We are a university institute for coastal robotics, and the towns we run trials with still pick their beaches by hand.
We need a radio-controlled, battery-driven tracked beach cleaning robot, which we'll build for our own experiments.

1. Volume: 20 a year. We'll change things inside often, so everything must be easy to reach.
2. It takes out litter from 8 to 60 mm across, from the surface down to 40 mm, over a strip at least 0.4 m wide, and leaves the sand behind. The operator sets the depth by radio. For travel, whatever digs lifts at least 40 mm clear. A buried stone must not bend anything.
3. It carries 35 kg of litter in at least 45 litres. Two people empty it without tools.
4. It leaves the sand level across its own ruts.
5. It drives at 0.8 m/s or more, climbs 15 degrees when full, and holds there with the power off.
6. Mass empty at most 350 kg. Mean ground pressure when full at most 15 kPa.
7. It fits a trailer bed of 2.0 by 1.2 m, with anything detachable taken off, and stands under 1.0 m high there.
8. It runs 2.5 hours on a charge at a mean 1.2 kW. Nothing exceeds 60 V DC, because students work on it. Parked in the sun for two weeks, it must not run flat.
9. One operator drives it with a live picture, also at dusk. A warning light shows at least 1.1 m above the sand.
10. People walk about. It needs emergency stops at the front and on one side. Digging and forward travel stop for anything within 0.8 m ahead. All drives go dead when it is opened or the radio falls silent.
11. It lives in salt spray, rain, wet sand and strong sun.
12. Middle price: money may go into safety and corrosion resistance, not into looks.
13. The maker is a sheet-metal and welding shop. There is no money for moulds or dies, and its lathe takes only short work.

The designer's answer:

I start with the weights, because they size the tracks. At the limit the machine weighs 350 + 35 = 385 kg, or 3.78 kN. At 15 kPa that needs 0.252 m² of track. With bands 160 wide, each must lie on the sand for 0.79 m. I put five rollers a side at 220 centres, which gives 880 mm and 13.4 kPa at that mass.

On a 15 degree slope the weight pulls back with 0.98 kN. I allow 15% of the load for rolling in sand, another 0.55 kN. The track's pitch line runs at 95.5 mm radius, so each sprocket needs 1.53 kN / 2 x 0.0955 = 73 N m. A 1 kW brushless motor with a right-angle gear gives 80 N m, with peaks of 150. At 95 rpm the ten-tooth sprocket lays down 600 mm a turn, so the machine does 0.95 m/s.

**Getting litter up and sand down**

Litter has to rise from the sand over the rim of a container that holds 45 litres. A vibrating screen sieves well but won't carry litter uphill, so it would need an elevator in front of it. A sieve belt does both jobs. Mine has 902 mm between shafts and climbs at 25 degrees, from 85 to 466 mm above the sand. Its wires leave gaps of 5.9 mm, which keep an 8 mm cigarette end. Two four-seat stars under the belt throw it 8 mm as each rod passes, and nine cleats stop litter from rolling back.

A 510 mm blade parts the sand, and a rotor with rubber fingers sweeps it up a curved ramp onto the belt. Between the ramp and the finger clamps there are about 75 mm, and the fingers fold away, so a 60 mm bottle passes. The rotor's 21 N m gives 190 N at the tips. The belt's 28 N m gives 690 N at the chains.

I could raise only the blade and rotor on slides, but then their step to the belt would change by some 100 mm over the range. So blade, rotor and belt form one unit that swings about its upper end, where the discharge hardly moves. A swing of about 3 degrees each way takes the blade from 50 mm deep to 52 mm clear.

One linear actuator sets the depth, and it only pushes. Where a stone lifts the blade, the unit rides up freely; one hit square presses on the actuator. On the level the worst steady push comes at full depth with both tracks at peak, 2 x 150 / 0.0955 = 3.14 kN. The blade is then 550 mm below the pivot and the actuator's lever is 361 mm, so it sees 3.14 x 550 / 361 = 4.8 kN, plus about 0.9 kN of the unit's own weight. Down a 15 degree slope the machine's weight adds 0.98 x 550 / 361 = 1.5 kN, so with the blade down the controller must hold each track to 100 N m, which makes 3.2 + 1.5 + 0.9 = 5.6 kN. I choose 6 kN, self-locking. That leaves under a tenth on an estimated weight, so the unit must be weighed before the torque limit is set.

**Two motors and a basket in one tail**

The basket belongs under the belt's upper end, just where the track motors want to be. I stand each motor upright inside its side wall, with the hollow gear output on the sprocket's axis. The basket's cradle then passes between the gearboxes with 6 mm a side. A shaft overhung from the gearbox would carry the track's 1.57 kN pull at 110 mm: 173 N m, or 65 MPa in a 30 mm shaft before any track tension, all of it on the gear's bearings. So an outrigger plate holds a second bearing outside the sprocket.

The basket holds 49 litres. Damp sand still comes up with the litter, so the cradle slides on two rods and an eccentric shakes it by 10 mm either way at 300 rpm, about 1 g. With 48 kg moving, and 9 more allowed for damp sand, that is 560 N. The torque peaks at 560 x 0.01 / 2 = 2.8 N m, and the motor gives 5.

**Frame, skins and how they are made**

Self-supporting sheet would save weight, but the skins must come off for experiments. I weld a frame from 40 x 40 x 2 mild steel tube, with a 4 mm wall where the shaker pushes, and hang loose skins on it. If two diagonal posts take a full machine with a shock factor of two, each gets 3.8 kN at 124 mm from its axis, or 470 N m. That comes to about 175 MPa of bending at the post's bolt holes, and the load along the post adds up to 18, against 235.

At twenty a year nearly everything is sawn, laser cut, folded or turned. The frame and track beams get zinc-rich primer and powder. Skins, conveyor sides, basket and cradle are 304 stainless, passivated. The skins are 1.5 and 2 mm with straight folds, and large sheets have their edges brushed. The rotor and upper belt shafts are too long for the lathe, so they are bright bar with milled keyways, running in bought flange bearings. Rollers and idlers are hard anodised aluminium, each on two sealed stainless bearings behind grease-packed labyrinth caps. The belt's slide rails, the shaker's guide blocks and the head wheels are acetal, which runs without grease.

I buy the rubber tracks, sieve belt, motors, actuator, bearings, chains, battery, drivers and lamps.

**Power, cables and stopping**

A 51.2 V, 72 Ah lithium iron phosphate battery holds 3.69 kWh, and 2.5 h at 1.2 kW takes 3.0. It hangs over the low end of the belt. Fuses, contactor, controller and the motors' drivers share one sealed box behind it. The motors' cables run in the 31 mm between conveyor and frame or in ducts on the top rails, with slack where the unit swings, and the mast's lead is coiled inside its pole.

Two stop buttons, the lid switch, the door switch and the charge socket's contact lie in series with the main contactor's coil. Breaking that loop cuts the drives and lets the spring brakes close. The controller opens it too after 0.3 s without radio.

**Building and servicing it**

Track gearmotors and shaker go into the bare frame first. The cleaning unit is built on the bench and slides in from the front. Then come the upper shaft, belt and chains, battery, box and basket, and after them the hood, right wall, door, tracks, left wall, lifting eyes, nose and lid. The left wall lifts off with its track in place, once the lid, the left latches, its two lifting eyes and its stop button with its lead are off. With the lid open, two screws free the nose, once its four plugs, the obstacle sensor's plug and the charging leads are undone. Then the straps come off and the battery lifts out.

**Check against the brief**

- Litter of 8 to 60 mm: met by the gaps in the mesh; small litter slipping off the mesh's edges, jamming and wet sand to be tested.
- Depth: met, 50 mm. Lift: met at the blade, 52 mm; missed at the trailing rake, which must be unhitched for travel until hangers at the tail carry it 40 mm clear; their place beside the door has to be worked out. Width: met; the fingers sweep 494 mm.
- Stones: missed for one hit square, the rest to be tested. A dead stop from 0.95 m/s frees 385 x 0.95² / 2 = 174 J; at the 5.1 x 361 / 550 = 3.35 kN that the actuator has left, that takes 52 mm of give even if the tracks stop pushing at once, and there is none. The blade must fold back on a sprung trip, still to be sized; the ramp and side plates, which follow it down to some 40 mm, must fold with it or run above the sand.
- Load: 35 kg, met; with a full, sandy basket half drawn, the 16 mm guide rods see about 37 MPa of bending against 210. Volume: met, 49 litres to the rim. Through open hand holes small litter would slip out above 39, so a pocket welded behind each closes it, for about a litre in all. Emptying by two: missed. A full basket weighs about 42 kg, a real lift for two. With 9 kg of damp sand it is 51, against some 2/3 x 2 x 25 = 33 kg for a team of two, so it must become two half-width baskets, side by side on a third runner, which the belt fills alike; each weighs about 27 kg with its extra wall. The cradle's lips hold only the outer rims, so what keeps each from tipping when half drawn has to be worked out. The 25 kg a head holds at waist height, so lifting them from knee height is to be tested. A quarter-turn lock and a spring plunger for each free them without tools.
- Levelling: missed in tight turns, otherwise to be tested. A toothed rake trails on two chains; at 1,050 mm it is exactly as wide as the tracks, so a tight turn leaves a mark. It must reach past them by its sideways swing in the tightest working turn, still to be worked out.
- Speed: met, 0.95 m/s. At full depth the blade would lift 0.05 x 0.51 x 0.95 = 0.024 m³/s, while the cleats hold about 0.014 x 0.45 x 0.42 = 0.0026 m³/s. Much falls through first, but deep passes will be slow. How slow is to be tested.
- Slope: not shown; 73 of 80 N m a side leaves under a tenth, and the 15% of the load for rolling and the rake is a guess. That and grip are to be tested; if it takes more, a lower gear must trade spare speed for torque. The brakes hold 2 x 120 / 0.0955 = 2.5 kN against 0.98.
- Mass: to be weighed. I budget 286 kg, but a tally piece by piece comes nearer 330, and the changes still to come must fit into the 20 kg that leaves.
- Ground pressure: met, 11.2 kPa at budget and 13.4 at the mass limit.
- Trailer: met, about 1,790 by 1,050 mm and 890 high, with the drag bar off.
- Run time: met at 1.2 kW while the ageing battery still gives 3.0 of its 3.69 kWh; that mean draw is to be tested. Voltage: met on charge, 57.6 V from the solar charger; what braking feeds back when a full battery cuts off must be worked out and tested, as the model has no clamp for it.
- Two weeks parked: an isolator cuts every load but the battery gauge, and a 50 W solar panel tops up; to be tested.
- Picture and dusk: a pan-and-tilt camera and two flood lamps; to be tested. Warning light: met, 1,225 mm with the mast drawn out.
- Emergency stops and radio loss: met by the stop loop. Opening: met for lid and door; hood and walls need a tool and have no switch. Obstacles: not shown; the one ultrasonic sensor reaches 1 m, but whether it covers the full 1,050 mm width close in must be worked out, or more sensors added; stopping to be tested with people. Under the hood's edge 105 mm stay open, where a foot can reach the rotor; a guard that lets litter in is still to be designed.
- Salt, rain and sun: to be tested. 304 stains by the sea and wants rinsing; whether sheet and shafts must become 316L is to be settled before release.
- Price: not costed.
- Volume and workshop: met; nothing I make needs a mould or die, and the long shafts stay off the lathe.
- Reach: met for the basket and electronics; missed for the track motors, which need track, drive shaft and cradle off first, and for the cleaning unit, which comes out only after hood, nose, battery and tray, belt, belt motor and upper shaft. Can the institute live with that, or should I redraw unit and frame, at more cost, so that the unit passes between the posts with its belt and drives on, and the track motors come out with the cradle in place?

For lifting, four swivelling eyes are screwed into the posts that carry the tracks, 420 mm above the sand. A sling pulls them square to their shanks, where a plain eye bolt bears far less than along its axis; these are rated for 500 kg in any direction, and half the full machine is 193. On the track beams they would stand under the track's upper run, which bars the sling. Here the slings hang straight from a spreader frame of 750 by 680 mm, clear of tracks and lid. With a shock factor of two an eye bends its post with 3.8 kN x 0.047 = 179 N m, less than half of what the track does. The eyes must pass a proof load before the first lift.

The model below doesn't have the changes that are still to come. All of them hold up its release.

design.py (build123d, millimetres) builds the pieces and their assembly, and ends with product, the parts list, where each made piece names the folder of its shop programs. Its other words: bodies: what moves as one, the first standing still; joins: how the copies of a body hold; joints: a tree, each at 0 in the pose drawn; stops: copies that meet at the end of a range; loops: pins that close a linkage; couples: gears, screws, belts and cables; rolls: how it runs on the floor; cables: drawn only; order: each copy with the way it comes from, and how far; show: about six seconds of the product at work; along: threaded on before the wire is fixed; digs: goes into the ground; carries: the load of its use; yearly: how many are made in a year; spec: the ratings, loads, sizes and flows of such a product; drives: what moves each axis; tools: tool points with their payload. Part 1 of 6:

FILE: design.py
"""Tracked beach cleaning robot. The head points to -x, the left side faces -y."""

import math
from functools import cache

from build123d import *


SIDES = (-1, 1)  # left, right
UP, DOWN, AFT, FORE, LEFT, RIGHT = (0, 0, 1), (0, 0, -1), (1, 0, 0), (-1, 0, 0), (0, -1, 0), (0, 1, 0)
BASE, TOP = (Align.CENTER, Align.CENTER, Align.MIN), (Align.CENTER, Align.CENTER, Align.MAX)
CUT = Mode.SUBTRACT
PITCH = {3: 0.5, 4: 0.7, 5: 0.8, 6: 1, 8: 1.25, 10: 1.5, 12: 1.75, 16: 2}
CLEAR = {3: 3.4, 4: 4.5, 5: 5.5, 6: 6.6, 8: 9, 10: 11, 12: 13.5}
RIVET_HOLE, RIVET_NUT_D, CLINCH_D = 4.2, 7, 6.4

# ---------------------------------------------------------------- body
FRONT, TAIL, HALF = -700, 700, 343
BELLY, SEAM, ROOF = 105, 561, 756
WALL_T, SKIN_T, BEND_R = 2, 1.5, 2
EDGE_BREAK = 0.3  # brushed off the cut edges of the large sheets that hands meet
WALL_FRONT, DOOR_JAMB = -673, 310
INSIDE, CEILING = HALF - SKIN_T, ROOF - SKIN_T
EAVES, RIDGE_Y = 725, 285  # the bevel along both roof edges
BROW, NOSE_RUN = 595, 150  # where the nose starts to slope, and how far back it runs
SPLIT, SPLIT_GAP = -309, 4
CREST_X, DECK_X, DECK_Z = 28, 675, 592  # the lid's slope
LID_GAP, SEAL_T, LID_FLANGE, NOSE_FLANGE = 3, 4.5, 20, 40
WINDOWS, WINDOW_Z, PANE_T, PANE_LAP, TAPE_T = ((-297, -96), (-25, 315)), (379, 515), 3, 5, 1
HOOD_HALF, HOOD_TOP, HOOD_KINK = 429, 410, -764
HOOD_EDGE = ((-808, HOOD_TOP - SKIN_T), (-1002, 196), (-1002, 140), (-973, BELLY))
POST_SCREW_Z, POST_INSET = (240, 380, 464), 1.6  # the hood's flanges lie between wall and front post
SENSOR_Z, SENSOR_D = 178, 18
PANEL_Z, PANEL_HOLE, BUTTON_PITCH, GAUGE_Y = 474, 22.3, 60, 195
SIDE_STOP = (590, 500)
LAMP_Y, LAMP_UP, LAMP_W, LAMP_H, BEZEL, BEZEL_T = 193, 113, 168, 128, 12, 4
LAMP_FLANGE = 2.5
CAMERA_UP, MARKER_X = 150, -442
SOLAR_SIZE, SOLAR_DOWN, SOLAR_T, SOLAR_RIM, SOLAR_RIM_T = 540, 285, 2.5, 16, 2
HANDLE_SPAN, HANDLE_Y = 130, (35, -190)
LID_HINGE_X, LATCH_X, KNOB_X, KNOB_Z = (-168, 455), (-255, 650), (-213, 553), 610
HINGE_OUT, HINGE_LEAF, HINGE_HOLE, HINGE_PITCH = 5, 2, 19, 32
LID_AXIS = (-HALF - HINGE_OUT, SEAM + LID_GAP / 2)
LID_SWING, DOOR_SWING = 80, 90
RIB_T, RIB_LOW, RIB_LEG, STIFFENER_Z = 3, 700, 30, 594
STRUT_FOOT, STRUT_HEAD, STRUT_EYE, STRUT_BOSS_D, STRUT_BOSS_L = (150, 541), (-230, 725), 11.5, 18, 70
DOOR_HALF, DOOR_Z, DOOR_HINGE_Z = 307.5, (111, 557), (166, 495)
DOOR_AXIS = (TAIL + HINGE_OUT, 309)
LOCK_AT, LOCK_SCREWS, CAM_T = (-250, 368), (25, 52), 6
MAST_X, MAST_Y, MAST_D, MAST_Z, MAST_CLIP_Z = 735, 185, 40, (270, 710), (310, 485)
POLE_D, POLE_Z, MAST_LIFT, COLLAR_Z, LAMP_Z = 32, (345, 775), 335, (680, 735), (803, 890)
HOLDER_X, HOLDER_Y, HOLDER_D, HOLDER_Z, HOLDER_CLIP_Z = 745, -187, 75, (155, 330), (175, 282)  # an accessory on the door
MAST_WALL, POLE_WALL, COLLAR_D = 2, 1.5, 50
GROMMET_Y, GROMMET_Z, DOOR_SWITCH_Y = 235, 232, -200

# ---------------------------------------------------------------- frame
TUBE, TUBE_WALL, SHAKER_WALL = 40, 2, 4
RAIL_Y = HALF - WALL_T - TUBE / 2
FRAME_IN = RAIL_Y - TUBE / 2
LOW_Z, HIGH_Z = BELLY + TUBE / 2, SEAM - TUBE / 2
FRONT_POST, MID_POST, REAR_POST, MOUNT_POSTS = -655, -70, 666, (-330, 350)
FRAME_X = (FRONT_POST - TUBE / 2, REAR_POST + TUBE / 2)
BELLY_CROSS, SHAKER_CROSS, BOX_CROSS = -265, 150, -270
WALL_SCREWS = [(x, z) for x in (MID_POST, REAR_POST) for z in (172, 345, 464)]  # a driver reaches each past the tracks
BOSS_D, MOUNT_BOSS_L, MOUNT_BOLT_Z, KEY_HOLE = 22, 45, (185, 255), 14  # a screw's head passes through the key hole and bears on the far wall
NOSE_STUD_X, NOSE_SLIDE, NOSE_TAB_X, NOSE_TAB_Y = -600, 14, -283, FRAME_IN + 10
DUCT_X, DUCT_SCREW_X = (60, 470), (100, 430)
MOTOR_PLATE_T, SHAKER_PLATE_T, SHAKER_PLATE_R, SHAKER_COPE = 6, 8, 34, 3

# ---------------------------------------------------------------- running gear
TRACK_Y, TRACK_W, TRACK_LINKS, TRACK_BAND, TRACK_LUG, TRACK_GROOVE = 445, 160, 46, 11, 14, 6  # rubber track of 60 mm pitch
ROLLER_R, IDLER_R, SPROCKET_R, SPROCKET_TEETH, SPROCKET_T = 59, 66, 90, 10, 12
ROLLER_Z = ROLLER_R + TRACK_BAND + TRACK_LUG
ROLLER_X = [-420 + 220 * k for k in range(5)]
SPROCKET = (552, 224)
IDLER_Z = SPROCKET[1] + SPROCKET_R - IDLER_R
IDLER_X, CARRIER_X = -491, 100  # here the track's 46 links are taut
ROLLER_W, ROLLER_GAP, ROLLER_WAIST, ROLLER_RIM, ROLLER_WEB = 96, 54, 28, 4, 6
BEARING_D, BEARING_BORE, BEARING_W, BEARING_PRESS = 47, 20, 14, 0.03  # 6204 C3; the aluminium keeps its grip to 70 degrees C
BEARING_FACE = ROLLER_GAP / 2 + ROLLER_WEB - 1
BEAM_IN, BEAM_T, BEAM_R, BEAM_TOP = 108, 3, 4, 160
BEAM_SIDE = ((-372, BEAM_TOP), (415, BEAM_TOP), (478, 98), (478, 60), (463, 45), (-423, 45), (-438, 60), (-438, 95))
PEDESTAL, PEDESTAL_X, GUIDE, GUIDE_X, SLIDER, SLIDER_X = 60, (-290, -115), 45, (-300, -115), 40, (-385, -180)
GUIDE_Z = BEAM_TOP + PEDESTAL + GUIDE / 2
PEDESTAL_WALL, END_PLATE_T, PLUG_T, PINCH_X, YOKE_T, LEG_T, FORK_H = 3, 16, 5, -230, 12, 5, 50
TENSION_L = 110  # the idler draws back 60 to take the track
MOUNT_T, MOUNT_W, MOUNT_TOP, GUSSET_T = 6, 80, 280, 6
MOUNT_FACE = HALF - WALL_T + MOUNT_T
LUG_Y, LUG_T, OUTRIGGER_T = 488, 10, 6
OUTRIGGER_SIDE = ((327, BEAM_TOP + 4), (440, BEAM_TOP + 4), (500, 172), (600, 172), (600, 262), (439, 259), (327, 214))
OUTRIGGER_FACE = LUG_Y + LUG_T / 2 + OUTRIGGER_T
OUTRIGGER_BOLTS, EYE_Z = ((343, 182), (378, 182), (402, 213)), 420  # the lifting eyes stand above the tracks
EYE_R, EYE_WIRE = 17.5, 10  # DIN 580 M10
REDUCER, REDUCER_L, REDUCER_BOLT = 120, 100, 38
REDUCER_FACE = HALF - WALL_T - MOTOR_PLATE_T
DRIVE_D, DRIVE_COLLAR, DRIVE_TIP, DRIVE_Y = 30, 36, 20, (240, 525)
HUB_D, HUB_L, HUB_SCREW_Z = 55, 46, 38.5
KEY_W, KEY_H, KEY_SUNK, KEY_RISE, KEY_L, LONG_KEY_L = 8, 7, 4, 3.3, 20, 36  # DIN 6885
DRIVE_KEY_Y = (REDUCER_FACE - REDUCER_L / 2, TRACK_Y)

# ---------------------------------------------------------------- cleaning unit
PLATE_IN, PLATE_T = 267, 3
PLATE_OUT = PLATE_IN + PLATE_T
GAP_Y = (PLATE_OUT + FRAME_IN) / 2  # the cable way between conveyor and frame
CHAIN_PITCH, CHAIN_TEETH, CHAIN_ROLLER, CHAIN_PLATE, TOOTH_W = 12.7, 20, 8.5, 11.8, 7  # ISO 606 08B
CHAIN_R = CHAIN_PITCH / 2 / math.sin(math.pi / CHAIN_TEETH)
TIP_R, SEAT_R, SEAT_ANGLE, FLANK_R, TOOTH_EASE = 43, 4.35, 125, 30, (4, 0.8)
SHOULDER_R, WHEEL_HUB_D, WHEEL_L, WHEEL_SCREW_Z = 33, 46, 24, 17.5
BELT_FOOT, BELT_RISE, BELT_PITCHES, CLEAT_EVERY, CLEAT_H = (-655, 85), 25, 71, 6, 18
ROD_D, ROD_LINKS, SLEEVE_D, WIRE_D, WIRE_PITCH, MESH_HALF = 5, 3, 7, 1.6, 7.5, 225
BELT_SPAN, ROTOR_SPAN, CHAIN_SPAN = (pitches * CHAIN_PITCH for pitches in (BELT_PITCHES, 15, 18))
BELT_CHAIN_Y, DRIVE_CHAIN_Y, GUARD_Y, GUARD_R, GUARD_POSTS = 250, 312.5, 335, 50, ((75, 20), (130, -26))
SHAFT_D, SHAFT_END, SHAFT_LONG_END, SHAFT_LEAD = 25, 306, 334, 0.5
FOOT_AXLE_D, FOOT_AXLE_END, IDLER_L = 20, 291, 26
TAKE_UP, TAKE_UP_LUG, TAKE_UP_T, TAKE_UP_Y = (-8, 12), -53, 8, PLATE_OUT + 10
TIE_D, TIES, SLIDE_T, SLIDE_SPAN, SLIDE_LOW = 16, (230, 760), 12, (70, 835), -28
SPACER_D, SPACER_L = 20, (2 * PLATE_IN - 2 * SLIDE_T) / 3  # the tie screws squeeze rails and spacers between the sides
BEATER, STAR_Y, STAR_T, STAR_SEATS, STAR_PLAY, STAR_FLANK = 36 * CHAIN_PITCH, (-236, 236), 8, 4, 0.25, 60
STAR_R = ROD_LINKS * CHAIN_PITCH / 2 / math.sin(math.pi / STAR_SEATS)
BEATER_UP = CHAIN_R - STAR_R * math.cos(math.pi / STAR_SEATS)  # at its lowest, the belt lies straight
BEATER_D, BEATER_WALL, BEATER_BORE, BEATER_HALF, BUSH_L = 25, 3, 20, 260, 20
SHIELD_L, SHIELD_LIP, SHIELD_SCREWS, ROTOR_SHIELD, MOTOR_SHIELD = 200, 20, (-75, 30), (-740, 252.5), (740, -95)
SKIRT_SPAN, SKIRT_T, SKIRT_SCREW_UP, SKIRT_SCREWS = (-8, 825), 1, 78, (40, 225, 420, 610, 790)
SKIRT_EDGE = ((PLATE_IN, 88), (PLATE_IN, 66), (MESH_HALF + 5, 57))
PLATE_WINDOWS, WINDOW_HIGH = ((45, 200), (260, 425), (490, 730)), 52
ROTOR, ROTOR_R, ROTOR_HALF, CORE_TUBE, STRIPS, DISC_R, DISC_T = (-836, 135), 112, 250, 50, 4, 35, 3
FINGER_T, FINGER_PITCH, FINGER_GAP, FINGER_ROOT, FINGER_BOLT_Y = 12, 20, 6, 36, (-220, -110, 0, 110, 220)
ROTOR_CHAIN_LEAN, BELT_CHAIN_LEAN = 28, 200
MOTOR_D, MOTOR_PILOT, MOTOR_BOLTS, MOTOR_SHAFT_L, MOTOR_SLIDE, MOTOR_PLUG = 90, 40, 53, 50, (-2, 8), 12
MOTOR_RIB, MOTOR_RIB_T, MOTOR_RIB_SNIPE, MOTOR_RIB_AT = (185, 16), 4, (18, 12), ((30, 45), (25, 41))  # past each motor, and beside its chain line
RAMP_T, RAMP_R, RAMP_SLOPES, RAMP_END, TONGUE_END = 3, 117, (14, 32, 50), 42, 105
EAR_T, EAR_BOLTS = 8, ((-826, 32), (-780, 48), (-738, 88))
RAMP_HALF = PLATE_IN - EAR_T
BLADE_T, BLADE_W, BLADE_BEVEL, BLADE_LAND, BLADE_BOLT_Y = 5, 62, 20, 1.5, (-220, -110, 0, 110, 220)
FLAP_T, FLAP_START, FLAP_BAR, FLAP_BOLT_Y = 3, 12, (20, 5), (-200, -100, 0, 100, 200)
HEAD_WHEEL, HEAD_WHEEL_W, BRACKET_Y, BRACKET_T, BRACKET_BOLTS, HANGER_T = (-850, 42), 32, HALF - WALL_T, 8, ((-660, 82), (-600, 82)), 10
# The whole unit swings about its upper end: the blade goes from 50 deep to 50 clear, and the actuator, which only pushes, lets it ride up.
HEAD_PIVOT, PIN_D, PIN_L, PIVOT_PIN_L, PIVOT_SEAT, PIVOT_BLOCK, PIVOT_BUSH = (85, 500), 12, 40, 25, 10, (40, 25), (18, 10, 24, 3)  # bush to DIN 1850 V; shims set 1 mm of end play
LIFT_FOOT, LIFT_HEAD, LIFT_BEAM, LIFT_Y, LIFT_STROKE = (106, 135), (-150, 172), (-200, 175), -55, (-20, 19)
LIFT_EYE, LIFT_LUG_T, LIFT_LUG_R, LIFT_HOLE, BEAM_END_T, BEAM_BOLTS = 23, 8, 14, 12.2, 8, 26
PUCK, PUCK_D, PUCK_GAP, PUCK_THREAD, LIFT_STOP_Z = (FRONT_POST + 2, 215), 32, 2, 20, 271
RETURN_PUCK = (490, -CHAIN_R - (CHAIN_PLATE + PUCK_D) / 2 - 0.1)
CLIPS, CLIP_UP = (10, 250, 470), 52
CHUTE_X, CHUTE_SCREW_Z = (235, 440), (482, 506)

# ---------------------------------------------------------------- shaker and basket
BASKET_X, BASKET_HALF, BASKET_Z, SLOT_W, SLOT_PITCH = (175, 655), 223, (154, 395), 6, 12
CRADLE_T, CRADLE_HALF, CRADLE_Z, CRADLE_RIM, CRADLE_LIP, CRADLE_GAP = 3, 226, 151, 202, 25, 1
CRADLE_WINDOW, CRADLE_WINDOW_X, LEDGE_X, LEDGE_R = (440, 296), 420, 245, 320
KEEPER_X, KEEPER_LIP, RUNNER, RUNNER_Y, BUFFER, BUFFER_SQUEEZE = (515, 575), 20, (470, 25), 200, (50, 25, 3), 0.3
CRADLE_FRONT = BASKET_X[0] - BUFFER[2] + BUFFER_SQUEEZE
ROD_Y, BLOCK_X, BLOCK, BLOCK_WAIST, BLOCK_FLANGE, BLOCK_BOLT = 180, (215, 600), (30, 64, 37), 28, 10, 25
WIPER_D, WIPER_T, WASHER_T = 22, 4, 1.6
ROD_X = (SHAKER_CROSS + TUBE / 2, REAR_POST - TUBE / 2)
CRANK, THROW, LINK_L, LINK_T, LINK_SEAT = (30, 175), 10, 120, 8, 22.02
CRANK_D, CRANK_L, CRANK_BORE, LUG_FACE, SHAKER_FACE, SHAKER_BOLTS = 43, 17, 12, 6.5, 16.5, 36
CRANK_BEARING, GLUE_PLAY = (40, 52, 7), 0.02  # 6808
BIG_END_SEAT = CRANK_BEARING[1] + GLUE_PLAY
LINK_PINS = ((CRANK[0], CRANK[1] - THROW), (CRANK[0] + LINK_L, CRANK[1] - THROW))
PLUNGER, PAD_T, PLUNGER_D, PLUNGER_PIN, PLUNGER_OUT, BASKET_STOP = (640, 182), 12, 16, 10, 10, 330
HAND_HOLE, HAND_HOLE_Z = (120, 30), BASKET_Z[1] - 40
POCKET_X, POCKET_HALF, POCKET_DEEP = (-21, 16, 36), 66, 40  # heights from the hand hole's middle: floor, and the roof's low and high end

# ---------------------------------------------------------------- electrics
BATTERY, BATTERY_X, BATTERY_Z, STRAP_Y, TERMINAL = (239, 500, 217), -501, 400, 120, (85, 200)
TRAY_HALF_X, TRAY_LIP, STRAP_SCREW_Z, TRAY_SCREW_X = 122.5, 60, 48, (-581, -501, -421)
BOX, BOX_WALL, BOX_COVER, BOX_FOOT, BOX_SCREW_Y, GASKET_T, GLAND_Z = (240, 460, 104), 3, 16, 4, 242, 2, 648
CHASSIS_T, CHASSIS_LIFT, CHASSIS_SCREWS = 4, 8, (200, 390)
BOX_X = (BOX_CROSS + MID_POST) / 2
CHASSIS_Z = SEAM + CHASSIS_LIFT + CHASSIS_T
MODULES = {  # size, then each place in the box
    "Track driver": ((110, 160, 42), (55, 0)),
    "Motor driver": ((70, 76, 32), (-74, 148), (52, -148), (52, 148)),
    "Main fuse": ((30, 60, 30), (-92, 45)),
    "Fuse block": ((30, 70, 30), (1, 148)),
    "Charge fuse": ((20, 60, 30), (-26, 148)),
    "Isolator": ((44, 50, 42), (-88, -45)),
    "Contactor": ((50, 56, 42), (-33, -45)),
    "Converter": ((50, 70, 30), (-42, 45)),
    "Precharge relay": ((20, 60, 30), (3, -148)),
}
BOARD, BOARD_AT, BOARD_HOLES, BOARD_LIFT = (80, 100, 1.6), (-50, -143), (72, 92), 6
BOARD_PLUGS = {"supply": (33, 28), "CAN": (33, 10), "contactor": (33, -8), "side stop": (33, -26), "mast": (18, 43), "lid switch": (2, 43), "receiver": (-16, 43),
               "camera": (-33, 28), "panel": (-33, 3), "lights": (-33, -24)}
GLAND_D, GLAND_BACK, NOSE_PLUG_L = {"Nose plug": 12, "Signal gland": 12, "Power gland": 20}, 8, 30
FRONT_GLANDS = (-180, -140, -100, -60, 0, 65, 126, 170)  # four plugs, four power glands
END_GLANDS = {-1: (-72, -18, 14, 44, 74), 1: (-72, -45, -18, 14, 44, 74)}  # the last three are power glands

# ---------------------------------------------------------------- drag bar, hitched on for levelling
TOW_Y, TOW_BOSS_D, LINKS, LINK_PITCH, LINK_WIRE = 280, 18, 17, 24, 6
TOW_Z = BELLY - EYE_R - EYE_WIRE / 2
HITCH_X = REAR_POST + EYE_R - EYE_WIRE / 2 - LINK_WIRE / 2 - 0.5
DRAG_TUBE, DRAG_WALL, DRAG_POST_Y, DRAG_POST_TOP, SKID_T = 30, 2, 350, 160, 3
DRAG_EYE_X = 2 * HITCH_X - REAR_POST + LINKS * LINK_PITCH + LINK_WIRE
DRAG_BOSS_X = DRAG_EYE_X + EYE_R + EYE_WIRE / 2
DRAG_X = (DRAG_BOSS_X + 6 + DRAG_TUBE / 2, 1363)
RAKE_HALF, RAKE_TEETH, RAKE_TOOTH, RAKE_TOP, RAKE_BOLT_Y, BRACE_Y = 525, 28, 28, 112, (-450, -270, 270, 450), 190
RAKE_BAR_HALF = RAKE_HALF - 25


# ================================================================ geometry helpers
def polar(centre, length, angle):
    return centre[0] + length * math.cos(math.radians(angle)), centre[1] + length * math.sin(math.radians(angle))


def on_belt(along, above=0):
    """x and z of a place measured from the lower belt shaft, along the belt and square to it."""
    return polar(polar(BELT_FOOT, along, BELT_RISE), above, BELT_RISE + 90)


def seat(point, way, x_dir=None):
    """A place whose z axis looks along way."""
    return Location(Plane(point, x_dir=x_dir or ((0, 1, 0) if abs(way[0]) > 0.99 else (-way[1], 0, 0) if abs(way[1]) > 0.99 else AFT), z_dir=way))


def flanks(y, points, sides=SIDES, inward=False, x_dir=None):
    """Places at (x, z) points, y from the middle on each side, that look outward or inward."""
    return [seat((x, s * y, z), (0, -s if inward else s, 0), x_dir) for s in sides for x, z in points]


def mirrored(y, xs=(0,), z=0):
    return [Pos(x, s * y, z) for s in SIDES for x in xs]


def square(size, other=None):
    return [(a * size / 2, b * (other or size) / 2) for a in SIDES for b in SIDES]


def onto(places, points, z=0, under=False):
    """The same pattern of points on each place; under turns them over."""
    return [at * Pos(x, y, z) * Rot(180 * under, 0, 0) for at in places for x, y in points]


def seen_from(origin, places):
    return [origin.inverse() * at for at in places]


def holes(d, depth, places, below=0):
    """Feature: holes down the z axis of each place."""
    with Locations(*[at * Pos(0, 0, -below) for at in places]):
        Cylinder(d / 2, depth, align=TOP, mode=CUT)


def blind_threads(d, depth, places):
    """Feature: tapped holes, drilled three pitches deeper."""
    core, floor = (d - PITCH[d]) / 2, depth + 3 * PITCH[d]
    section = Face(Wire.make_polygon([(r, 0, -z) for r, z in ((0, 0), (d / 2, 0), (d / 2, depth), (core, depth), (core, floor), (0, floor + 0.6 * core))]))
    with Locations(*places):
        add(Solid.revolve(section, 360, Axis.Z), mode=CUT)


def spin(*profile, mode=Mode.ADD):
    """Feature: a profile of (radius, z) points, revolved about z."""
    revolve(Face(Wire.make_polygon([(r, 0, z) for r, z in profile])), Axis.Z, mode=mode)


def barrel(d, z0, z1, at=Pos(), mode=Mode.ADD):
    with Locations(at * Pos(0, 0, z0)):
        Cylinder(d / 2, z1 - z0, align=BASE, mode=mode)


def block(xs, ys, zs, mode=Mode.ADD):
    with Locations((sum(xs) / 2, sum(ys) / 2, sum(zs) / 2)):
        Box(*(abs(b - a) for a, b in (xs, ys, zs)), mode=mode)


def hexagon(flats, z0, z1):
    with BuildSketch(Plane.XY.offset(z0)) as sketch:
        RegularPolygon(flats / 2, 6, major_radius=False)
    extrude(sketch.sketch, z1 - z0)


def box_tube(plane, size, wall, start, end):
    """Feature: a length of square tube along the plane's normal."""
    with BuildSketch(plane.offset(start)) as section:
        RectangleRounded(size, size, 2 * wall)
        RectangleRounded(size - 2 * wall, size - 2 * wall, wall, mode=CUT)
    extrude(section.sketch, end - start)


def keyways(d, length, places):
    """Feature: closed DIN 6885 keyways on the +x side of a shaft along z."""
    with BuildSketch(Plane.YZ.offset(d / 2 - KEY_SUNK)) as slots:
        with Locations(*[(0, z) for z in places]):
            SlotOverall(length, KEY_W, rotation=90)
    extrude(slots.sketch, KEY_SUNK, mode=CUT)


def hub_keyway(d, z0, z1):
    block((0, d / 2 + KEY_RISE), (-KEY_W / 2, KEY_W / 2), (z0, z1), CUT)


def folded(thick, metal, *facets, radius=BEND_R):
    """Feature: bent sheet. The facets are outlines of one face, drawn to sharp corners; the metal lies on that side of the first,
    and each further facet hangs by a bend on the edge that it shares with an earlier one."""
    rings = [[Vector(p) for p in facet] for facet in facets]
    turning = [sum((a.cross(b) for a, b in zip(r, r[1:] + r[:1])), Vector()).normalized() for r in rings]
    edges = [[(a, (b - a).normalized(), (b - a).length) for a, b in zip(r, r[1:] + r[:1])] for r in rings]
    normals = [turning[0] * math.copysign(1, turning[0].dot(Vector(metal)))]
    setbacks, bends = [[0] * len(r) for r in rings], []
    for k in range(1, len(rings)):
        j, m, n = next((j, m, n) for j in range(k) for m, (a, e, _) in enumerate(edges[j]) for n, (b, f, _) in enumerate(edges[k])
                       if e.cross(f).length < 1e-6 and (b - a).cross(e).length < 1e-4)
        leaving, entering = edges[j][m][1].cross(turning[j]), turning[k].cross(edges[k][n][1])
        angle, axis = leaving.get_angle(entering), Axis((0, 0, 0), leaving.cross(entering))
        reach = radius + thick * (entering.dot(normals[j]) > 0)
        setbacks[j][m] = setbacks[k][n] = reach * math.tan(math.radians(angle / 2))
        normals.append(normals[j].rotate(axis, angle))
        bends.append((j, m, k, n, angle, axis.direction, axis.direction.cross(leaving) * reach))
    flats = []
    for sides, back, turn in zip(edges, setbacks, turning):
        flats.append([])
        for m, (corner, e, _) in enumerate(sides):
            before = sides[m - 1][1]
            flats[-1].append(corner + (e * back[m - 1] - before * back[m]) / before.cross(e).dot(turn) if back[m] or back[m - 1] else corner)
    solids = [Solid.extrude(Face(Wire.make_polygon(flat)), n * thick) for flat, n in zip(flats, normals)]
    for j, m, k, n, angle, axis, to_centre in bends:
        origin = flats[j][m]
        spans = [sorted((p - origin).dot(axis) for p in (flat[i], flat[(i + 1) % len(flat)])) for flat, i in ((flats[j], m), (flats[k], n))]
        a, b = origin + axis * max(s[0] for s in spans), origin + axis * min(s[1] for s in spans)
        solids.append(Solid.revolve(Face(Wire.make_polygon([a, b, b + normals[j] * thick, a + normals[j] * thick])), angle, Axis(a + to_centre, axis)))
    add(solids[0].fuse(*solids[1:]).clean())


def break_edges(sheet, thick, size):
    """Feature: a chamfer on both rims of a sheet's cut-outs and of its outline's straights; at size 0 it stays as the laser leaves it.
    Round holes stay square, for screws and clinch nuts. The outline's arcs are brushed too, and drawn square"""
    if not size:
        return
    normals = {}
    for face in sheet.faces():
        for edge in face.edges():
            normals.setdefault(edge, []).append(face.normal_at(edge @ 0))
    rims = {edge for edge, pair in normals.items() if abs(pair[0].dot(pair[-1])) < 0.1 and edge.length > thick + size and not edge.is_closed}
    cut_outs = [edge for face in sheet.faces() for wire in face.inner_wires() for edge in wire.edges() if edge in rims]
    if cut_outs:
        chamfer(cut_outs, size)
    outline = rims.difference(cut_outs)
    corner = lambda edge: Face(Wire.make_polygon([edge @ 0, *(edge @ 0 - normal * size for normal in normals[edge])]))
    add([Solid.extrude(corner(edge), edge @ 1 - edge @ 0) for edge in normals if edge in outline and edge.geom_type == GeomType.LINE], mode=CUT)


def strip(plane, profile, start, end):
    """Facets of a profile in the plane, drawn out along its normal."""
    at = lambda p, w: plane.from_local_coords((*p, w))
    return [[at(p, start), at(q, start), at(q, end), at(p, end)] for p, q in zip(profile, profile[1:])]


def upright(points, y):
    return [(x, y, z) for x, z in points]


def loop(wheels, grow=0):
    """The face that a belt encloses round (x, y, radius) wheels, listed anticlockwise."""
    pairs = list(zip(wheels, wheels[1:] + wheels[:1]))
    ways = [math.degrees(math.atan2(b[1] - a[1], b[0] - a[0]) - math.acos((a[2] - b[2]) / math.dist(a[:2], b[:2]))) for a, b in pairs]
    edges = []
    for k, (a, b) in enumerate(pairs):
        first, wrap = ways[k], (ways[(k + 1) % len(ways)] - ways[k]) % 360
        edges.append(Edge.make_line(polar(a, a[2] + grow, first), polar(b, b[2] + grow, first)))
        edges.append(Edge.make_three_point_arc(*(polar(b, b[2] + grow, first + wrap * f) for f in (0, 0.5, 1))))
    return Face(Wire(edges))


def stations(face, count, shift=0):
    """Evenly spaced places round a loop, x along it and y pointing in."""
    path = face.outer_wire()
    places = []
    for k in range(count):
        point, way = path.position_at((k + shift) / count), path.tangent_at((k + shift) / count)
        way *= math.copysign(1, way.cross(face.center() - point).Z)
        places.append(Location(point, (0, 0, math.degrees(math.atan2(way.Y, way.X)))))
    return places


def chain_pins(span, start=0):
    """The pins of a chain round two sprockets, from start on the upper run; y points out."""
    count, lap = round(2 * span / CHAIN_PITCH) + CHAIN_TEETH, span + math.pi * CHAIN_R
    runs = [divmod(start + 2 * lap * k / count, lap) for k in range(count)]
    return [Pos(span / 2, 0) * Rot(0, 0, 180 * lower) * Pos(min(d, span) - span / 2, 0) * Rot(0, 0, -math.degrees(max(d - span, 0) / CHAIN_R)) * Pos(0, CHAIN_R) for lower, d in runs]


def heading(angle):
    return math.cos(math.radians(angle)), 0, math.sin(math.radians(angle))


def xz(point, y=0):
    return point[0], y, point[1]


# ================================================================ places that several pieces share
BELT_HEAD = on_belt(BELT_SPAN)
BELT_WAY, BELT_UP = heading(BELT_RISE), heading(BELT_RISE + 90)
BELT_PLANE = seat(xz(BELT_FOOT), BELT_UP, BELT_WAY)
ROTOR_MOTOR = polar(ROTOR, ROTOR_SPAN, 90 - ROTOR_CHAIN_LEAN)
BELT_MOTOR = polar(BELT_HEAD, CHAIN_SPAN, 90 - BELT_CHAIN_LEAN)
CHAIN_DRIVES = ((1, ROTOR, ROTOR_MOTOR, 90 - ROTOR_CHAIN_LEAN), (-1, BELT_HEAD, BELT_MOTOR, 90 - BELT_CHAIN_LEAN))  # side, driven shaft, motor, its bearing from the shaft
RAMP_KNEES = [polar(ROTOR, RAMP_R / math.cos(math.radians((b - a) / 2)), (a + b) / 2 - 90) for a, b in zip(RAMP_SLOPES, RAMP_SLOPES[1:])]
RAMP_PLANE, LIP_PLANE = (seat(xz(knee), heading(slope + 90), heading(slope)) for knee, slope in zip(RAMP_KNEES, RAMP_SLOPES[::2]))
LIFT_L, LIFT_WAY = math.dist(LIFT_FOOT, LIFT_HEAD), tuple((Vector(xz(LIFT_HEAD)) - Vector(xz(LIFT_FOOT))).normalized())

NOSE_FOOT, NOSE_HEAD = Vector(FRONT + SKIN_T, 0, BROW), Vector(FRONT + SKIN_T + NOSE_RUN, 0, CEILING)
NOSE_WAY = (NOSE_HEAD - NOSE_FOOT).normalized()
NOSE_EAVES_X = NOSE_FOOT.X + (EAVES - BROW) * NOSE_WAY.X / NOSE_WAY.Z
NOSE_PLANE = seat(NOSE_FOOT, (-NOSE_WAY.Z, 0, NOSE_WAY.X), NOSE_WAY) * Pos(0, 0, SKIN_T)
LID_WAY = Vector(DECK_X - CREST_X, 0, DECK_Z - CEILING).normalized()
LID_EAVES_X = CREST_X + (EAVES - CEILING) * LID_WAY.X / LID_WAY.Z
LID_PLANE = seat((CREST_X, 0, CEILING), (-LID_WAY.Z, 0, LID_WAY.X), LID_WAY) * Pos(0, 0, SKIN_T)
BEVELS = [seat((MARKER_X, s * (INSIDE + RIDGE_Y) / 2, (EAVES + CEILING) / 2), tuple(Vector(0, s * (CEILING - EAVES), INSIDE - RIDGE_Y).normalized())) * Pos(0, 0, SKIN_T) for s in SIDES]

STRUT_X = MID_POST - TUBE / 2 + STRUT_BOSS_L + 0.25 + STRUT_EYE / 2
STRUT_L = math.dist(STRUT_FOOT, STRUT_HEAD)
STRUT_OPEN = polar(LID_AXIS, math.dist(LID_AXIS, STRUT_HEAD), math.degrees(math.atan2(STRUT_HEAD[1] - LID_AXIS[1], STRUT_HEAD[0] - LID_AXIS[0])) + LID_SWING)
STRUT_STROKE = math.dist(STRUT_FOOT, STRUT_OPEN) - STRUT_L
STRUT_WAY = tuple(Vector(0, STRUT_HEAD[0] - STRUT_FOOT[0], STRUT_HEAD[1] - STRUT_FOOT[1]).normalized())
RIB_X = (SPLIT + 12, STRUT_X + STRUT_EYE / 2 + 0.25 + RIB_T / 2)
WHEELS = [(x, ROLLER_Z) for x in ROLLER_X] + [(CARRIER_X, IDLER_Z), (IDLER_X, IDLER_Z)]  # of one track
HINGE_HOLES = [(HINGE_HOLE, k * HINGE_PITCH) for k in (-1, 0, 1)]
LAMP_SCREWS = square(LAMP_H + BEZEL, LAMP_W + BEZEL)
CAMERA_SCREWS, MARKER_SCREWS, CLIP_SCREWS = square(60, 50), ((-40, 0), (40, 0)), ((0, -9), (0, 9))
HANDLE_SCREWS = [(0, s * HANDLE_SPAN / 2) for s in SIDES]
SOLAR_RIVETS = [(a * (SOLAR_SIZE - SOLAR_RIM) / 2, b * (SOLAR_SIZE - SOLAR_RIM) / 2) for a in (-1, 0, 1) for b in (-1, 0, 1) if b or a < 0]
SOLAR_CHARGER = (-190, -190)
BOX_CORNERS = square(BOX[0] - 18, BOX[1] - 18)
LATCH_PIVOT, LATCH_SCREWS, KEEPER_RIVETS = (9, -30), ((-15, -20), (15, -20)), ((-9, 24), (9, 24))

# Every copy's place, by piece. Left comes before right; a screw's z axis points the way it comes from.
AT = {}


def behind(screws, grip):
    """The places of these screws' nuts."""
    return onto(AT[screws], [(0, 0)], -grip, under=True)


# frame
AT["Bottom rail"] = [Pos(0, -RAIL_Y, LOW_Z), Pos(0, RAIL_Y, LOW_Z) * Rot(180, 0, 0)]
AT["Left top rail"], AT["Right top rail"] = ([Pos(0, s * RAIL_Y, HIGH_Z)] for s in SIDES)
for name, xs, y in (("Front post", (FRONT_POST,), RAIL_Y - POST_INSET), ("Mount post", MOUNT_POSTS, RAIL_Y), ("Wall post", (MID_POST, REAR_POST), RAIL_Y)):
    AT[name] = [Pos(x, s * y, 0) * Rot(0, 0, 90 + 90 * s) for s in SIDES for x in xs]
AT["Cross member"] = [Pos(BELLY_CROSS, 0, LOW_Z), Pos(FRONT_POST, 0, HIGH_Z)]
AT["Box bearer"], AT["Strut bearer"], AT["Door header"] = ([Pos(x, 0, HIGH_Z)] for x in (BOX_CROSS, MID_POST, REAR_POST))
AT["Rail plug"] = [seat((x, s * RAIL_Y, z), way) for s in SIDES for z in (LOW_Z, HIGH_Z) for x, way in zip(FRAME_X, (FORE, AFT))]
AT["Shaker cross member"], AT["Rear cross member"] = [Pos(SHAKER_CROSS, 0, LOW_Z)], [Pos(REAR_POST, 0, LOW_Z) * Rot(0, 0, 180)]
MOUNT_BOLTS = [(x, z) for x in MOUNT_POSTS for z in MOUNT_BOLT_Z]
AT["Mount boss"] = flanks(HALF - WALL_T, [(x, z) for x in MOUNT_POSTS for z in (*MOUNT_BOLT_Z, EYE_Z)], inward=True)  # the top one takes a lifting eye
AT["Towing boss"] = [Pos(REAR_POST, s * TOW_Y, BELLY) for s in SIDES] + [seat((DRAG_BOSS_X, s * TOW_Y, TOW_Z), AFT) for s in SIDES]
AT["Pivot block"] = [Pos(xz(HEAD_PIVOT, s * (FRAME_IN - PIVOT_BLOCK[1] / 2))) * Rot(0, 0, 90 + 90 * s) for s in SIDES]
AT["Lift stop"] = flanks(FRAME_IN - POST_INSET, [(FRONT_POST, LIFT_STOP_Z)], inward=True, x_dir=UP)
AT["Actuator lug"] = AT["Beam lug"] = [Pos(0, LIFT_Y + s * (PIN_L - 0.2 - LIFT_LUG_T) / 2, 0) for s in SIDES]
AT["Wheel hanger"] = mirrored(BRACKET_Y - HANGER_T / 2)
AT["Long key hole plug"], AT["Key hole plug"] = ([seat((x + e * TUBE, s * ROD_Y, LOW_Z), (e, 0, 0)) for s in SIDES] for x, e in zip(ROD_X, SIDES))
AT["Strut boss"] = [seat((MID_POST - TUBE / 2, *STRUT_FOOT), AFT)]
AT["Motor plate"] = mirrored(REDUCER_FACE + MOTOR_PLATE_T / 2)
AT["Shaker plate"] = [Pos(0, SHAKER_FACE - SHAKER_PLATE_T / 2, 0)]

# running gear
for name in ("Track beam", "Tension pedestal", "Tension guide", "Guide end plate", "Carrier bracket", "Fork yoke", "Fork slider", "Slider plug", "Rubber track"):
    AT[name] = mirrored(TRACK_Y)
AT["Fork leg"] = [Pos(0, s * TRACK_Y + e * (BEAM_IN + LEG_T) / 2, 0) for s in SIDES for e in SIDES]
AT["Mount plate"] = mirrored(MOUNT_FACE - MOUNT_T / 2, MOUNT_POSTS)
AT["Mount gusset"] = [Pos(x + e * (MOUNT_W - GUSSET_T - 8) / 2, 0, 0) * Rot(0, 0, 90 - 90 * s) for s in SIDES for x in MOUNT_POSTS for e in SIDES]
AT["Mount bolt"] = flanks(MOUNT_FACE, MOUNT_BOLTS)
AT["Outrigger lug"], AT["Outrigger plate"] = mirrored(LUG_Y), mirrored(OUTRIGGER_FACE - OUTRIGGER_T / 2)
AT["Outrigger bolt, thread lock"] = flanks(OUTRIGGER_FACE, OUTRIGGER_BOLTS)
AT["Lifting eye"] = flanks(HALF - WALL_T, [(x, EYE_Z) for x in MOUNT_POSTS], x_dir=UP)  # a sling pulls each in its ring's plane
AT["Axle"] = [seat((x, s * TRACK_Y, z), RIGHT) for s in SIDES for x, z in WHEELS]
AT["Road roller"] = [at for k, at in enumerate(AT["Axle"]) if k % len(WHEELS) < len(ROLLER_X)]
AT["Idler wheel"] = [at for k, at in enumerate(AT["Axle"]) if k % len(WHEELS) >= len(ROLLER_X)]
AXLE_ENDS = [at * Rot(turn, 0, 0) for at in AT["Axle"] for turn in (180, 0)]
AT["Roller bearing inner ring"] = AT["Roller bearing outer ring"] = onto(AXLE_ENDS, [(0, 0)], BEARING_FACE - BEARING_W)
AT["Labyrinth cap"] = onto(AXLE_ENDS, [(0, 0)], BEARING_FACE)
AT["Axle bolt, thread lock"] = [at * Pos(0, 0, BEAM_IN / 2 + (LEG_T if at.position.X < ROLLER_X[0] - 1 else BEAM_T)) for at in AXLE_ENDS]
AT["Tension screw"] = [seat((SLIDER_X[1] + PLUG_T + TENSION_L, s * TRACK_Y, GUIDE_Z), AFT) for s in SIDES]
AT["Tension nut"] = [seat((GUIDE_X[1] + END_PLATE_T, s * TRACK_Y, GUIDE_Z), AFT) for s in SIDES]
AT["Pinch nut"], AT["Pinch screw"] = (mirrored(TRACK_Y, (PINCH_X,), GUIDE_Z + z) for z in (GUIDE / 2, SLIDER / 2 + 12))
AT["Track gearmotor"] = flanks(REDUCER_FACE, [SPROCKET])
AT["Track gearmotor output"] = flanks(REDUCER_FACE, [SPROCKET], x_dir=UP)
AT["Gearmotor screw, thread lock"] = onto(AT["Track gearmotor"], square(2 * REDUCER_BOLT), MOTOR_PLATE_T)
AT["Drive shaft"] = flanks(DRIVE_Y[0], [SPROCKET], x_dir=UP)
AT["Drive key"] = [at * Pos(DRIVE_D / 2 - KEY_SUNK, 0, y - DRIVE_Y[0]) for at in AT["Drive shaft"] for y in DRIVE_KEY_Y]
AT["Sprocket hub"], AT["Track sprocket"] = flanks(TRACK_Y - HUB_L / 2, [SPROCKET], x_dir=UP), flanks(TRACK_Y, [SPROCKET], x_dir=UP)
HUB_SCREW = seat((-DRIVE_D / 2 - 12, 0, HUB_SCREW_Z), FORE)
AT["Hub set screw, thread lock"] = [at * HUB_SCREW for at in AT["Sprocket hub"]]
AT["Outrigger bearing"] = AT["Outrigger bearing insert"] = flanks(OUTRIGGER_FACE, [SPROCKET], x_dir=UP)
AT["Outrigger bearing bolt"] = onto(AT["Outrigger bearing"], square(50), 10)

# cleaning unit
AT["Conveyor side"] = mirrored(PLATE_IN + PLATE_T / 2)
AT["Pivot bush"], AT["Pivot shim"] = (flanks(y, [HEAD_PIVOT]) for y in (PLATE_OUT, PLATE_OUT + PIVOT_BUSH[3] + 0.25))
AT["Pivot pin, thread lock"] = flanks(FRAME_IN - PIVOT_BLOCK[1] + PIVOT_SEAT, [HEAD_PIVOT], inward=True)
AT["Lift pin"] = [seat(xz(p, LIFT_Y + PIN_L / 2), LEFT) for p in (LIFT_FOOT, LIFT_HEAD)]
AT["Lift pin nut"] = behind("Lift pin", 0)
AT["Lift actuator"] = AT["Lift actuator rod"] = [seat(xz(LIFT_FOOT, LIFT_Y), LIFT_WAY, LEFT)]
AT["Lift beam"], AT["Beam end"] = [Pos(xz(LIFT_BEAM))], flanks(PLATE_IN - BEAM_END_T, [LIFT_BEAM])
AT["Beam screw, thread lock"] = onto(AT["Beam end"], square(BEAM_BOLTS), BEAM_END_T + PLATE_T)
AT["Guide puck"] = flanks(PLATE_OUT, [PUCK]) + flanks(PLATE_IN, [on_belt(*RETURN_PUCK)], inward=True)
AT["Puck screw"] = flanks(PLATE_IN, [PUCK], inward=True) + flanks(PLATE_OUT, [on_belt(*RETURN_PUCK)])
AT["Flange bearing"] = AT["Flange bearing insert"] = flanks(PLATE_OUT, [ROTOR], x_dir=UP) + flanks(PLATE_OUT, [BELT_HEAD], x_dir=UP)
AT["Bearing bolt"], AT["Bearing nut"] = onto(AT["Flange bearing"], square(70), -PLATE_T, under=True), onto(AT["Flange bearing"], square(70), 14)
AT["Idler sprocket"] = AT["Idler sprocket insert"] = flanks(PLATE_IN - 0.5 - IDLER_L, [BELT_FOOT], x_dir=UP)
AT["Bearing set screw"] = ([at * seat((-SHAFT_D / 2 - 5, 0, 31.5), FORE) for at in AT["Flange bearing"]]
                           + [at * seat((-DRIVE_TIP / 2 - 5, 0, 22), FORE) for at in AT["Outrigger bearing"] + AT["Idler sprocket"]])
AT["Rotor shaft"], AT["Upper belt shaft"] = (flanks(0, [p], (s,), x_dir=UP) for p, s in ((ROTOR, 1), (BELT_HEAD, -1)))
AT["Lower belt shaft"] = flanks(0, [BELT_FOOT], (1,), x_dir=BELT_WAY)
MOTOR_KEYS = (UP, AFT)  # a driver then reaches each set screw
AT["Chain sprocket"] = flanks(BELT_CHAIN_Y + TOOTH_W / 2, [BELT_HEAD], inward=True, x_dir=UP) + [
    at for (s, shaft, motor, _), way in zip(CHAIN_DRIVES, MOTOR_KEYS) for at in flanks(DRIVE_CHAIN_Y - TOOTH_W / 2, [shaft], (s,), x_dir=UP) + flanks(DRIVE_CHAIN_Y + TOOTH_W / 2, [motor], (s,), True, way)]
BELT_KEY_Y, END_KEY_Y, MOTOR_KEY_Y = BELT_CHAIN_Y + (TOOTH_W - WHEEL_L) / 2, DRIVE_CHAIN_Y + (WHEEL_L - TOOTH_W) / 2, DRIVE_CHAIN_Y + (TOOTH_W - WHEEL_L) / 2
AT["Sprocket key"] = onto(AT["Chain sprocket"], [(SHAFT_D / 2 - KEY_SUNK, 0)], WHEEL_L / 2)
WHEEL_SCREW = seat((-SHAFT_D / 2 - 10, 0, WHEEL_SCREW_Z), FORE)
AT["Sprocket set screw, thread lock"] = [at * WHEEL_SCREW for at in AT["Chain sprocket"]]
AT["Rotor gearmotor"], AT["Belt gearmotor"] = (flanks(PLATE_IN, [motor], (s,), x_dir=heading(angle)) for s, _, motor, angle in CHAIN_DRIVES)
AT["Rotor gearmotor output"], AT["Belt gearmotor output"] = (flanks(PLATE_IN, [motor], (s,), x_dir=way) for (s, _, motor, _), way in zip(CHAIN_DRIVES, MOTOR_KEYS))
AT["Motor washer"], AT["Motor screw, thread lock"] = (onto(AT["Rotor gearmotor"] + AT["Belt gearmotor"], square(MOTOR_BOLTS), z) for z in (PLATE_T, PLATE_T + WASHER_T))
AT["Motor rib"] = [at * Pos(past - MOTOR_RIB[0] / 2, e * beside, PLATE_T) for at, (past, beside) in zip(AT["Rotor gearmotor"] + AT["Belt gearmotor"], MOTOR_RIB_AT) for e in SIDES]
# Each chain is tensioned by sliding its motor in the slots. The left wall guards the belt's chain.
CHAIN_LINES = [flanks(0, [shaft], (s,), x_dir=heading(angle)) for s, shaft, _, angle in CHAIN_DRIVES]
AT["Rotor chain"], AT["Drive chain"] = (onto(line, [(0, 0)], DRIVE_CHAIN_Y) for line in CHAIN_LINES)
AT["Chain guard"], AT["Guard standoff"] = onto(CHAIN_LINES[0], [(0, 0)], GUARD_Y), onto(CHAIN_LINES[0], GUARD_POSTS, PLATE_OUT)
AT["Guard screw"] = onto(AT["Guard standoff"], [(0, 0)], -PLATE_T, under=True) + onto(AT["Guard standoff"], [(0, 0)], GUARD_Y + SKIN_T - PLATE_OUT)
AT["Sieve belt"] = flanks(0, [BELT_FOOT], (-1,), x_dir=BELT_WAY)
TIE_POINTS = [*(on_belt(s) for s in TIES), on_belt(BEATER, BEATER_UP)]
AT["Tie bar"], AT["Tie screw, thread lock"] = flanks(0, TIE_POINTS, (1,)), flanks(PLATE_OUT, TIE_POINTS)
AT["Slide rail"] = [at for s in SIDES for at in onto(AT["Sieve belt"], [(0, 0)], -s * (SPACER_L + SLIDE_T) / 2)]
AT["Rail spacer"] = [at * Pos(0, 0, k * (SPACER_L + SLIDE_T)) for k in (-1, 0, 1) for at in AT["Tie bar"][:2]]
AT["Beater tube"], AT["Beater bush"] = flanks(0, TIE_POINTS[2:], (1,), x_dir=BELT_UP), flanks(BEATER_HALF, TIE_POINTS[2:])
AT["Beater star"] = [AT["Beater tube"][0] * Pos(0, 0, y) for y in STAR_Y]
AT["Sand shield"] = [Pos(xz(ROTOR_SHIELD)), seat(xz(on_belt(*MOTOR_SHIELD)), BELT_UP, BELT_WAY)]
SHIELD_HOLES = flanks(PLATE_OUT, [(x, -12) for x in SHIELD_SCREWS])
AT["Shield screw"] = [at * hole for at in AT["Sand shield"] for hole in SHIELD_HOLES]
AT["Shield nut"] = behind("Shield screw", PLATE_T + SKIN_T)
AT["Left skirt"], AT["Right skirt"] = [BELT_PLANE], [BELT_PLANE]
AT["Skirt screw"] = flanks(PLATE_IN - SKIRT_T, [on_belt(s, SKIRT_SCREW_UP) for s in SKIRT_SCREWS], inward=True)
AT["Skirt nut"] = behind("Skirt screw", SKIRT_T + PLATE_T)
AT["Take-up lug"], AT["Take-up nut"], AT["Take-up screw"] = ([seat(xz(on_belt(along), s * TAKE_UP_Y), heading(BELT_RISE + turn), (0, s, 0)) for s in SIDES]
                                                            for along, turn in ((TAKE_UP_LUG, 0), (TAKE_UP_LUG + TAKE_UP_T, 0), (TAKE_UP_LUG, 180)))
AT["Rotor core"], AT["Rotor disc"] = AT["Rotor shaft"], [AT["Rotor shaft"][0] * Pos(0, 0, s * (ROTOR_HALF + DISC_T / 2)) for s in SIDES]
CORE_FACES = [Rot(0, 0, 360 * k / STRIPS) * seat((0, CORE_TUBE / 2, 0), RIGHT, FORE) for k in range(STRIPS)]  # the fingers trail
AT["Finger strip"], AT["Finger clamp"] = (onto([AT["Rotor shaft"][0] * at for at in CORE_FACES], [(0, 0)], z) for z in (0, FINGER_T))
FINGER_HOLES = [(0, y) for y in FINGER_BOLT_Y]

AT["Finger screw, thread lock"] = onto(AT["Finger clamp"], FINGER_HOLES, WALL_T)
AT["Ramp"], AT["Ramp ear"], AT["Ear screw, thread lock"] = [Pos()], mirrored(RAMP_HALF + EAR_T / 2), flanks(PLATE_OUT, EAR_BOLTS)
AT["Blade"] = [RAMP_PLANE * Pos(-8 - BLADE_W, 0, -RAMP_T - BLADE_T)]
BLADE_HOLES = [(BLADE_W - 20, y) for y in BLADE_BOLT_Y]
AT["Blade screw, thread lock"] = onto(AT["Blade"], BLADE_HOLES, BLADE_T + RAMP_T)
AT["Transfer flap"], AT["Flap bar"] = (onto([LIP_PLANE], [(FLAP_START, 0)], -RAMP_T - z) for z in (FLAP_T, FLAP_T + FLAP_BAR[1]))
FLAP_HOLES = [(FLAP_BAR[0] / 2, y) for y in FLAP_BOLT_Y]
AT["Flap screw, thread lock"] = onto(AT["Transfer flap"], FLAP_HOLES, FLAP_T + RAMP_T)
AT["Cable clip"] = flanks(PLATE_OUT, [on_belt(s, CLIP_UP) for s in CLIPS], (-1,), x_dir=BELT_WAY)
AT["Wheel bracket"], AT["Bracket screw, thread lock"] = mirrored(BRACKET_Y + BRACKET_T / 2), flanks(BRACKET_Y + BRACKET_T, BRACKET_BOLTS)
STUB_L = HEAD_WHEEL_W + 5.5
AT["Wheel stub"], AT["Head wheel"], AT["Stub screw, thread lock"] = (flanks(BRACKET_Y + BRACKET_T + out, [HEAD_WHEEL]) for out in (0, 0.25, STUB_L))
AT["Left chute"], AT["Right chute"] = [Pos()], [Pos()]
AT["Chute screw"] = flanks(FRAME_IN - SKIN_T, [(MOUNT_POSTS[1], z) for z in CHUTE_SCREW_Z], inward=True)

# shaker
AT["Guide rod"] = [seat(((sum(ROD_X) - WASHER_T) / 2, s * ROD_Y, LOW_Z), AFT) for s in SIDES]
AT["Rod shim"] = [seat((ROD_X[1], s * ROD_Y, LOW_Z), FORE) for s in SIDES]  # chosen to fill the gap that welding leaves
AT["Rod screw, thread lock"] = [seat((x + e * wall, s * ROD_Y, LOW_Z), (e, 0, 0)) for x, e, wall in zip(ROD_X, SIDES, (SHAKER_WALL, TUBE_WALL)) for s in SIDES]
AT["Guide block"] = mirrored(ROD_Y, BLOCK_X, CRADLE_Z - CRADLE_T - BLOCK[2])
AT["Rod wiper"] = [seat((x + e * BLOCK[0] / 2, s * ROD_Y, LOW_Z), (e, 0, 0)) for s in SIDES for x in BLOCK_X for e in SIDES]
AT["Basket runner"] = mirrored(RUNNER_Y, (sum(BASKET_X) / 2 + 3,), CRADLE_Z)
AT["Basket buffer"] = [seat((CRADLE_FRONT, s * 150, PLUNGER[1]), AFT) for s in SIDES]
for name, below in (("Block stud", -CRADLE_T), ("Block washer", BLOCK_FLANGE), ("Block nut", BLOCK_FLANGE + WASHER_T)):
    AT[name] = onto(AT["Guide block"], [(0, s * BLOCK_BOLT) for s in SIDES], BLOCK[2] - below, under=True)
AT["Cradle"], AT["Basket"], AT["Cradle lug"] = [Pos()], [Pos()], [Pos(0, LUG_FACE + LINK_T / 2, 0)]
AT["Basket rib"] = [Pos(sum(BASKET_X) / 2, 0, BASKET_Z[0] + SKIN_T)]
AT["Hand grip"] = [seat((x, 0, HAND_HOLE_Z), way) for x, way in zip(BASKET_X, (FORE, AFT))] + flanks(BASKET_HALF, [(sum(BASKET_X) / 2, HAND_HOLE_Z)])
AT["Hand pocket"] = [seat((x, 0, HAND_HOLE_Z), way, UP) for x, way in zip(BASKET_X, (FORE, AFT))] + flanks(BASKET_HALF, [(sum(BASKET_X) / 2, HAND_HOLE_Z)], x_dir=UP)
AT["Plunger pad"] = flanks(CRADLE_HALF + CRADLE_T, [PLUNGER], (-1,))
AT["Index plunger"] = AT["Index plunger pin"] = onto(AT["Plunger pad"], [(0, 0)], PAD_T)
AT["Shaker gearmotor"] = AT["Shaker gearmotor output"] = [seat((CRANK[0], SHAKER_FACE, CRANK[1]), LEFT, DOWN)]
AT["Shaker screw, thread lock"] = onto(AT["Shaker gearmotor"], square(SHAKER_BOLTS), SHAKER_PLATE_T)
AT["Crank"] = AT["Crank bearing inner ring"] = AT["Crank bearing outer ring"] = flanks(-CRANK_BEARING[2] / 2, LINK_PINS[:1], (-1,), x_dir=DOWN)
CRANK_SCREW = seat((CRANK_BORE / 2 - 1 + 10 - THROW, 0, CRANK_L - 5.5), AFT)
AT["Crank set screw, thread lock"] = [AT["Crank"][0] * CRANK_SCREW]
AT["Link"] = flanks(0, LINK_PINS[:1], (-1,))
AT["Link bearing inner ring"] = AT["Link bearing outer ring"] = flanks(-3.5, LINK_PINS[1:], (-1,))
AT["Link spacer"], AT["Link screw, thread lock"] = flanks(3.5, LINK_PINS[1:]), flanks(LUG_FACE, LINK_PINS[1:], (-1,))

# electrics
AT["Battery tray"] = AT["Battery"] = [Pos(BATTERY_X, 0, BATTERY_Z)]
AT["Tray screw"] = flanks(FRAME_IN - WALL_T, [(x, HIGH_Z) for x in TRAY_SCREW_X], inward=True)
AT["Battery strap"] = mirrored(STRAP_Y, (BATTERY_X,), BATTERY_Z)
AT["Strap screw"] = [at * seat((e * (TRAY_HALF_X + 2 * WALL_T), 0, STRAP_SCREW_Z), (e, 0, 0)) for at in AT["Battery strap"] for e in SIDES]
AT["Strap nut"] = behind("Strap screw", 2 * WALL_T)
AT["Control box"] = [Pos(BOX_X, 0, SEAM)]
AT["Box gasket"], AT["Control box cover"], AT["Chassis plate"] = ([Pos(BOX_X, 0, z)] for z in (SEAM + BOX[2], SEAM + BOX[2] + 0.8 * GASKET_T, CHASSIS_Z))
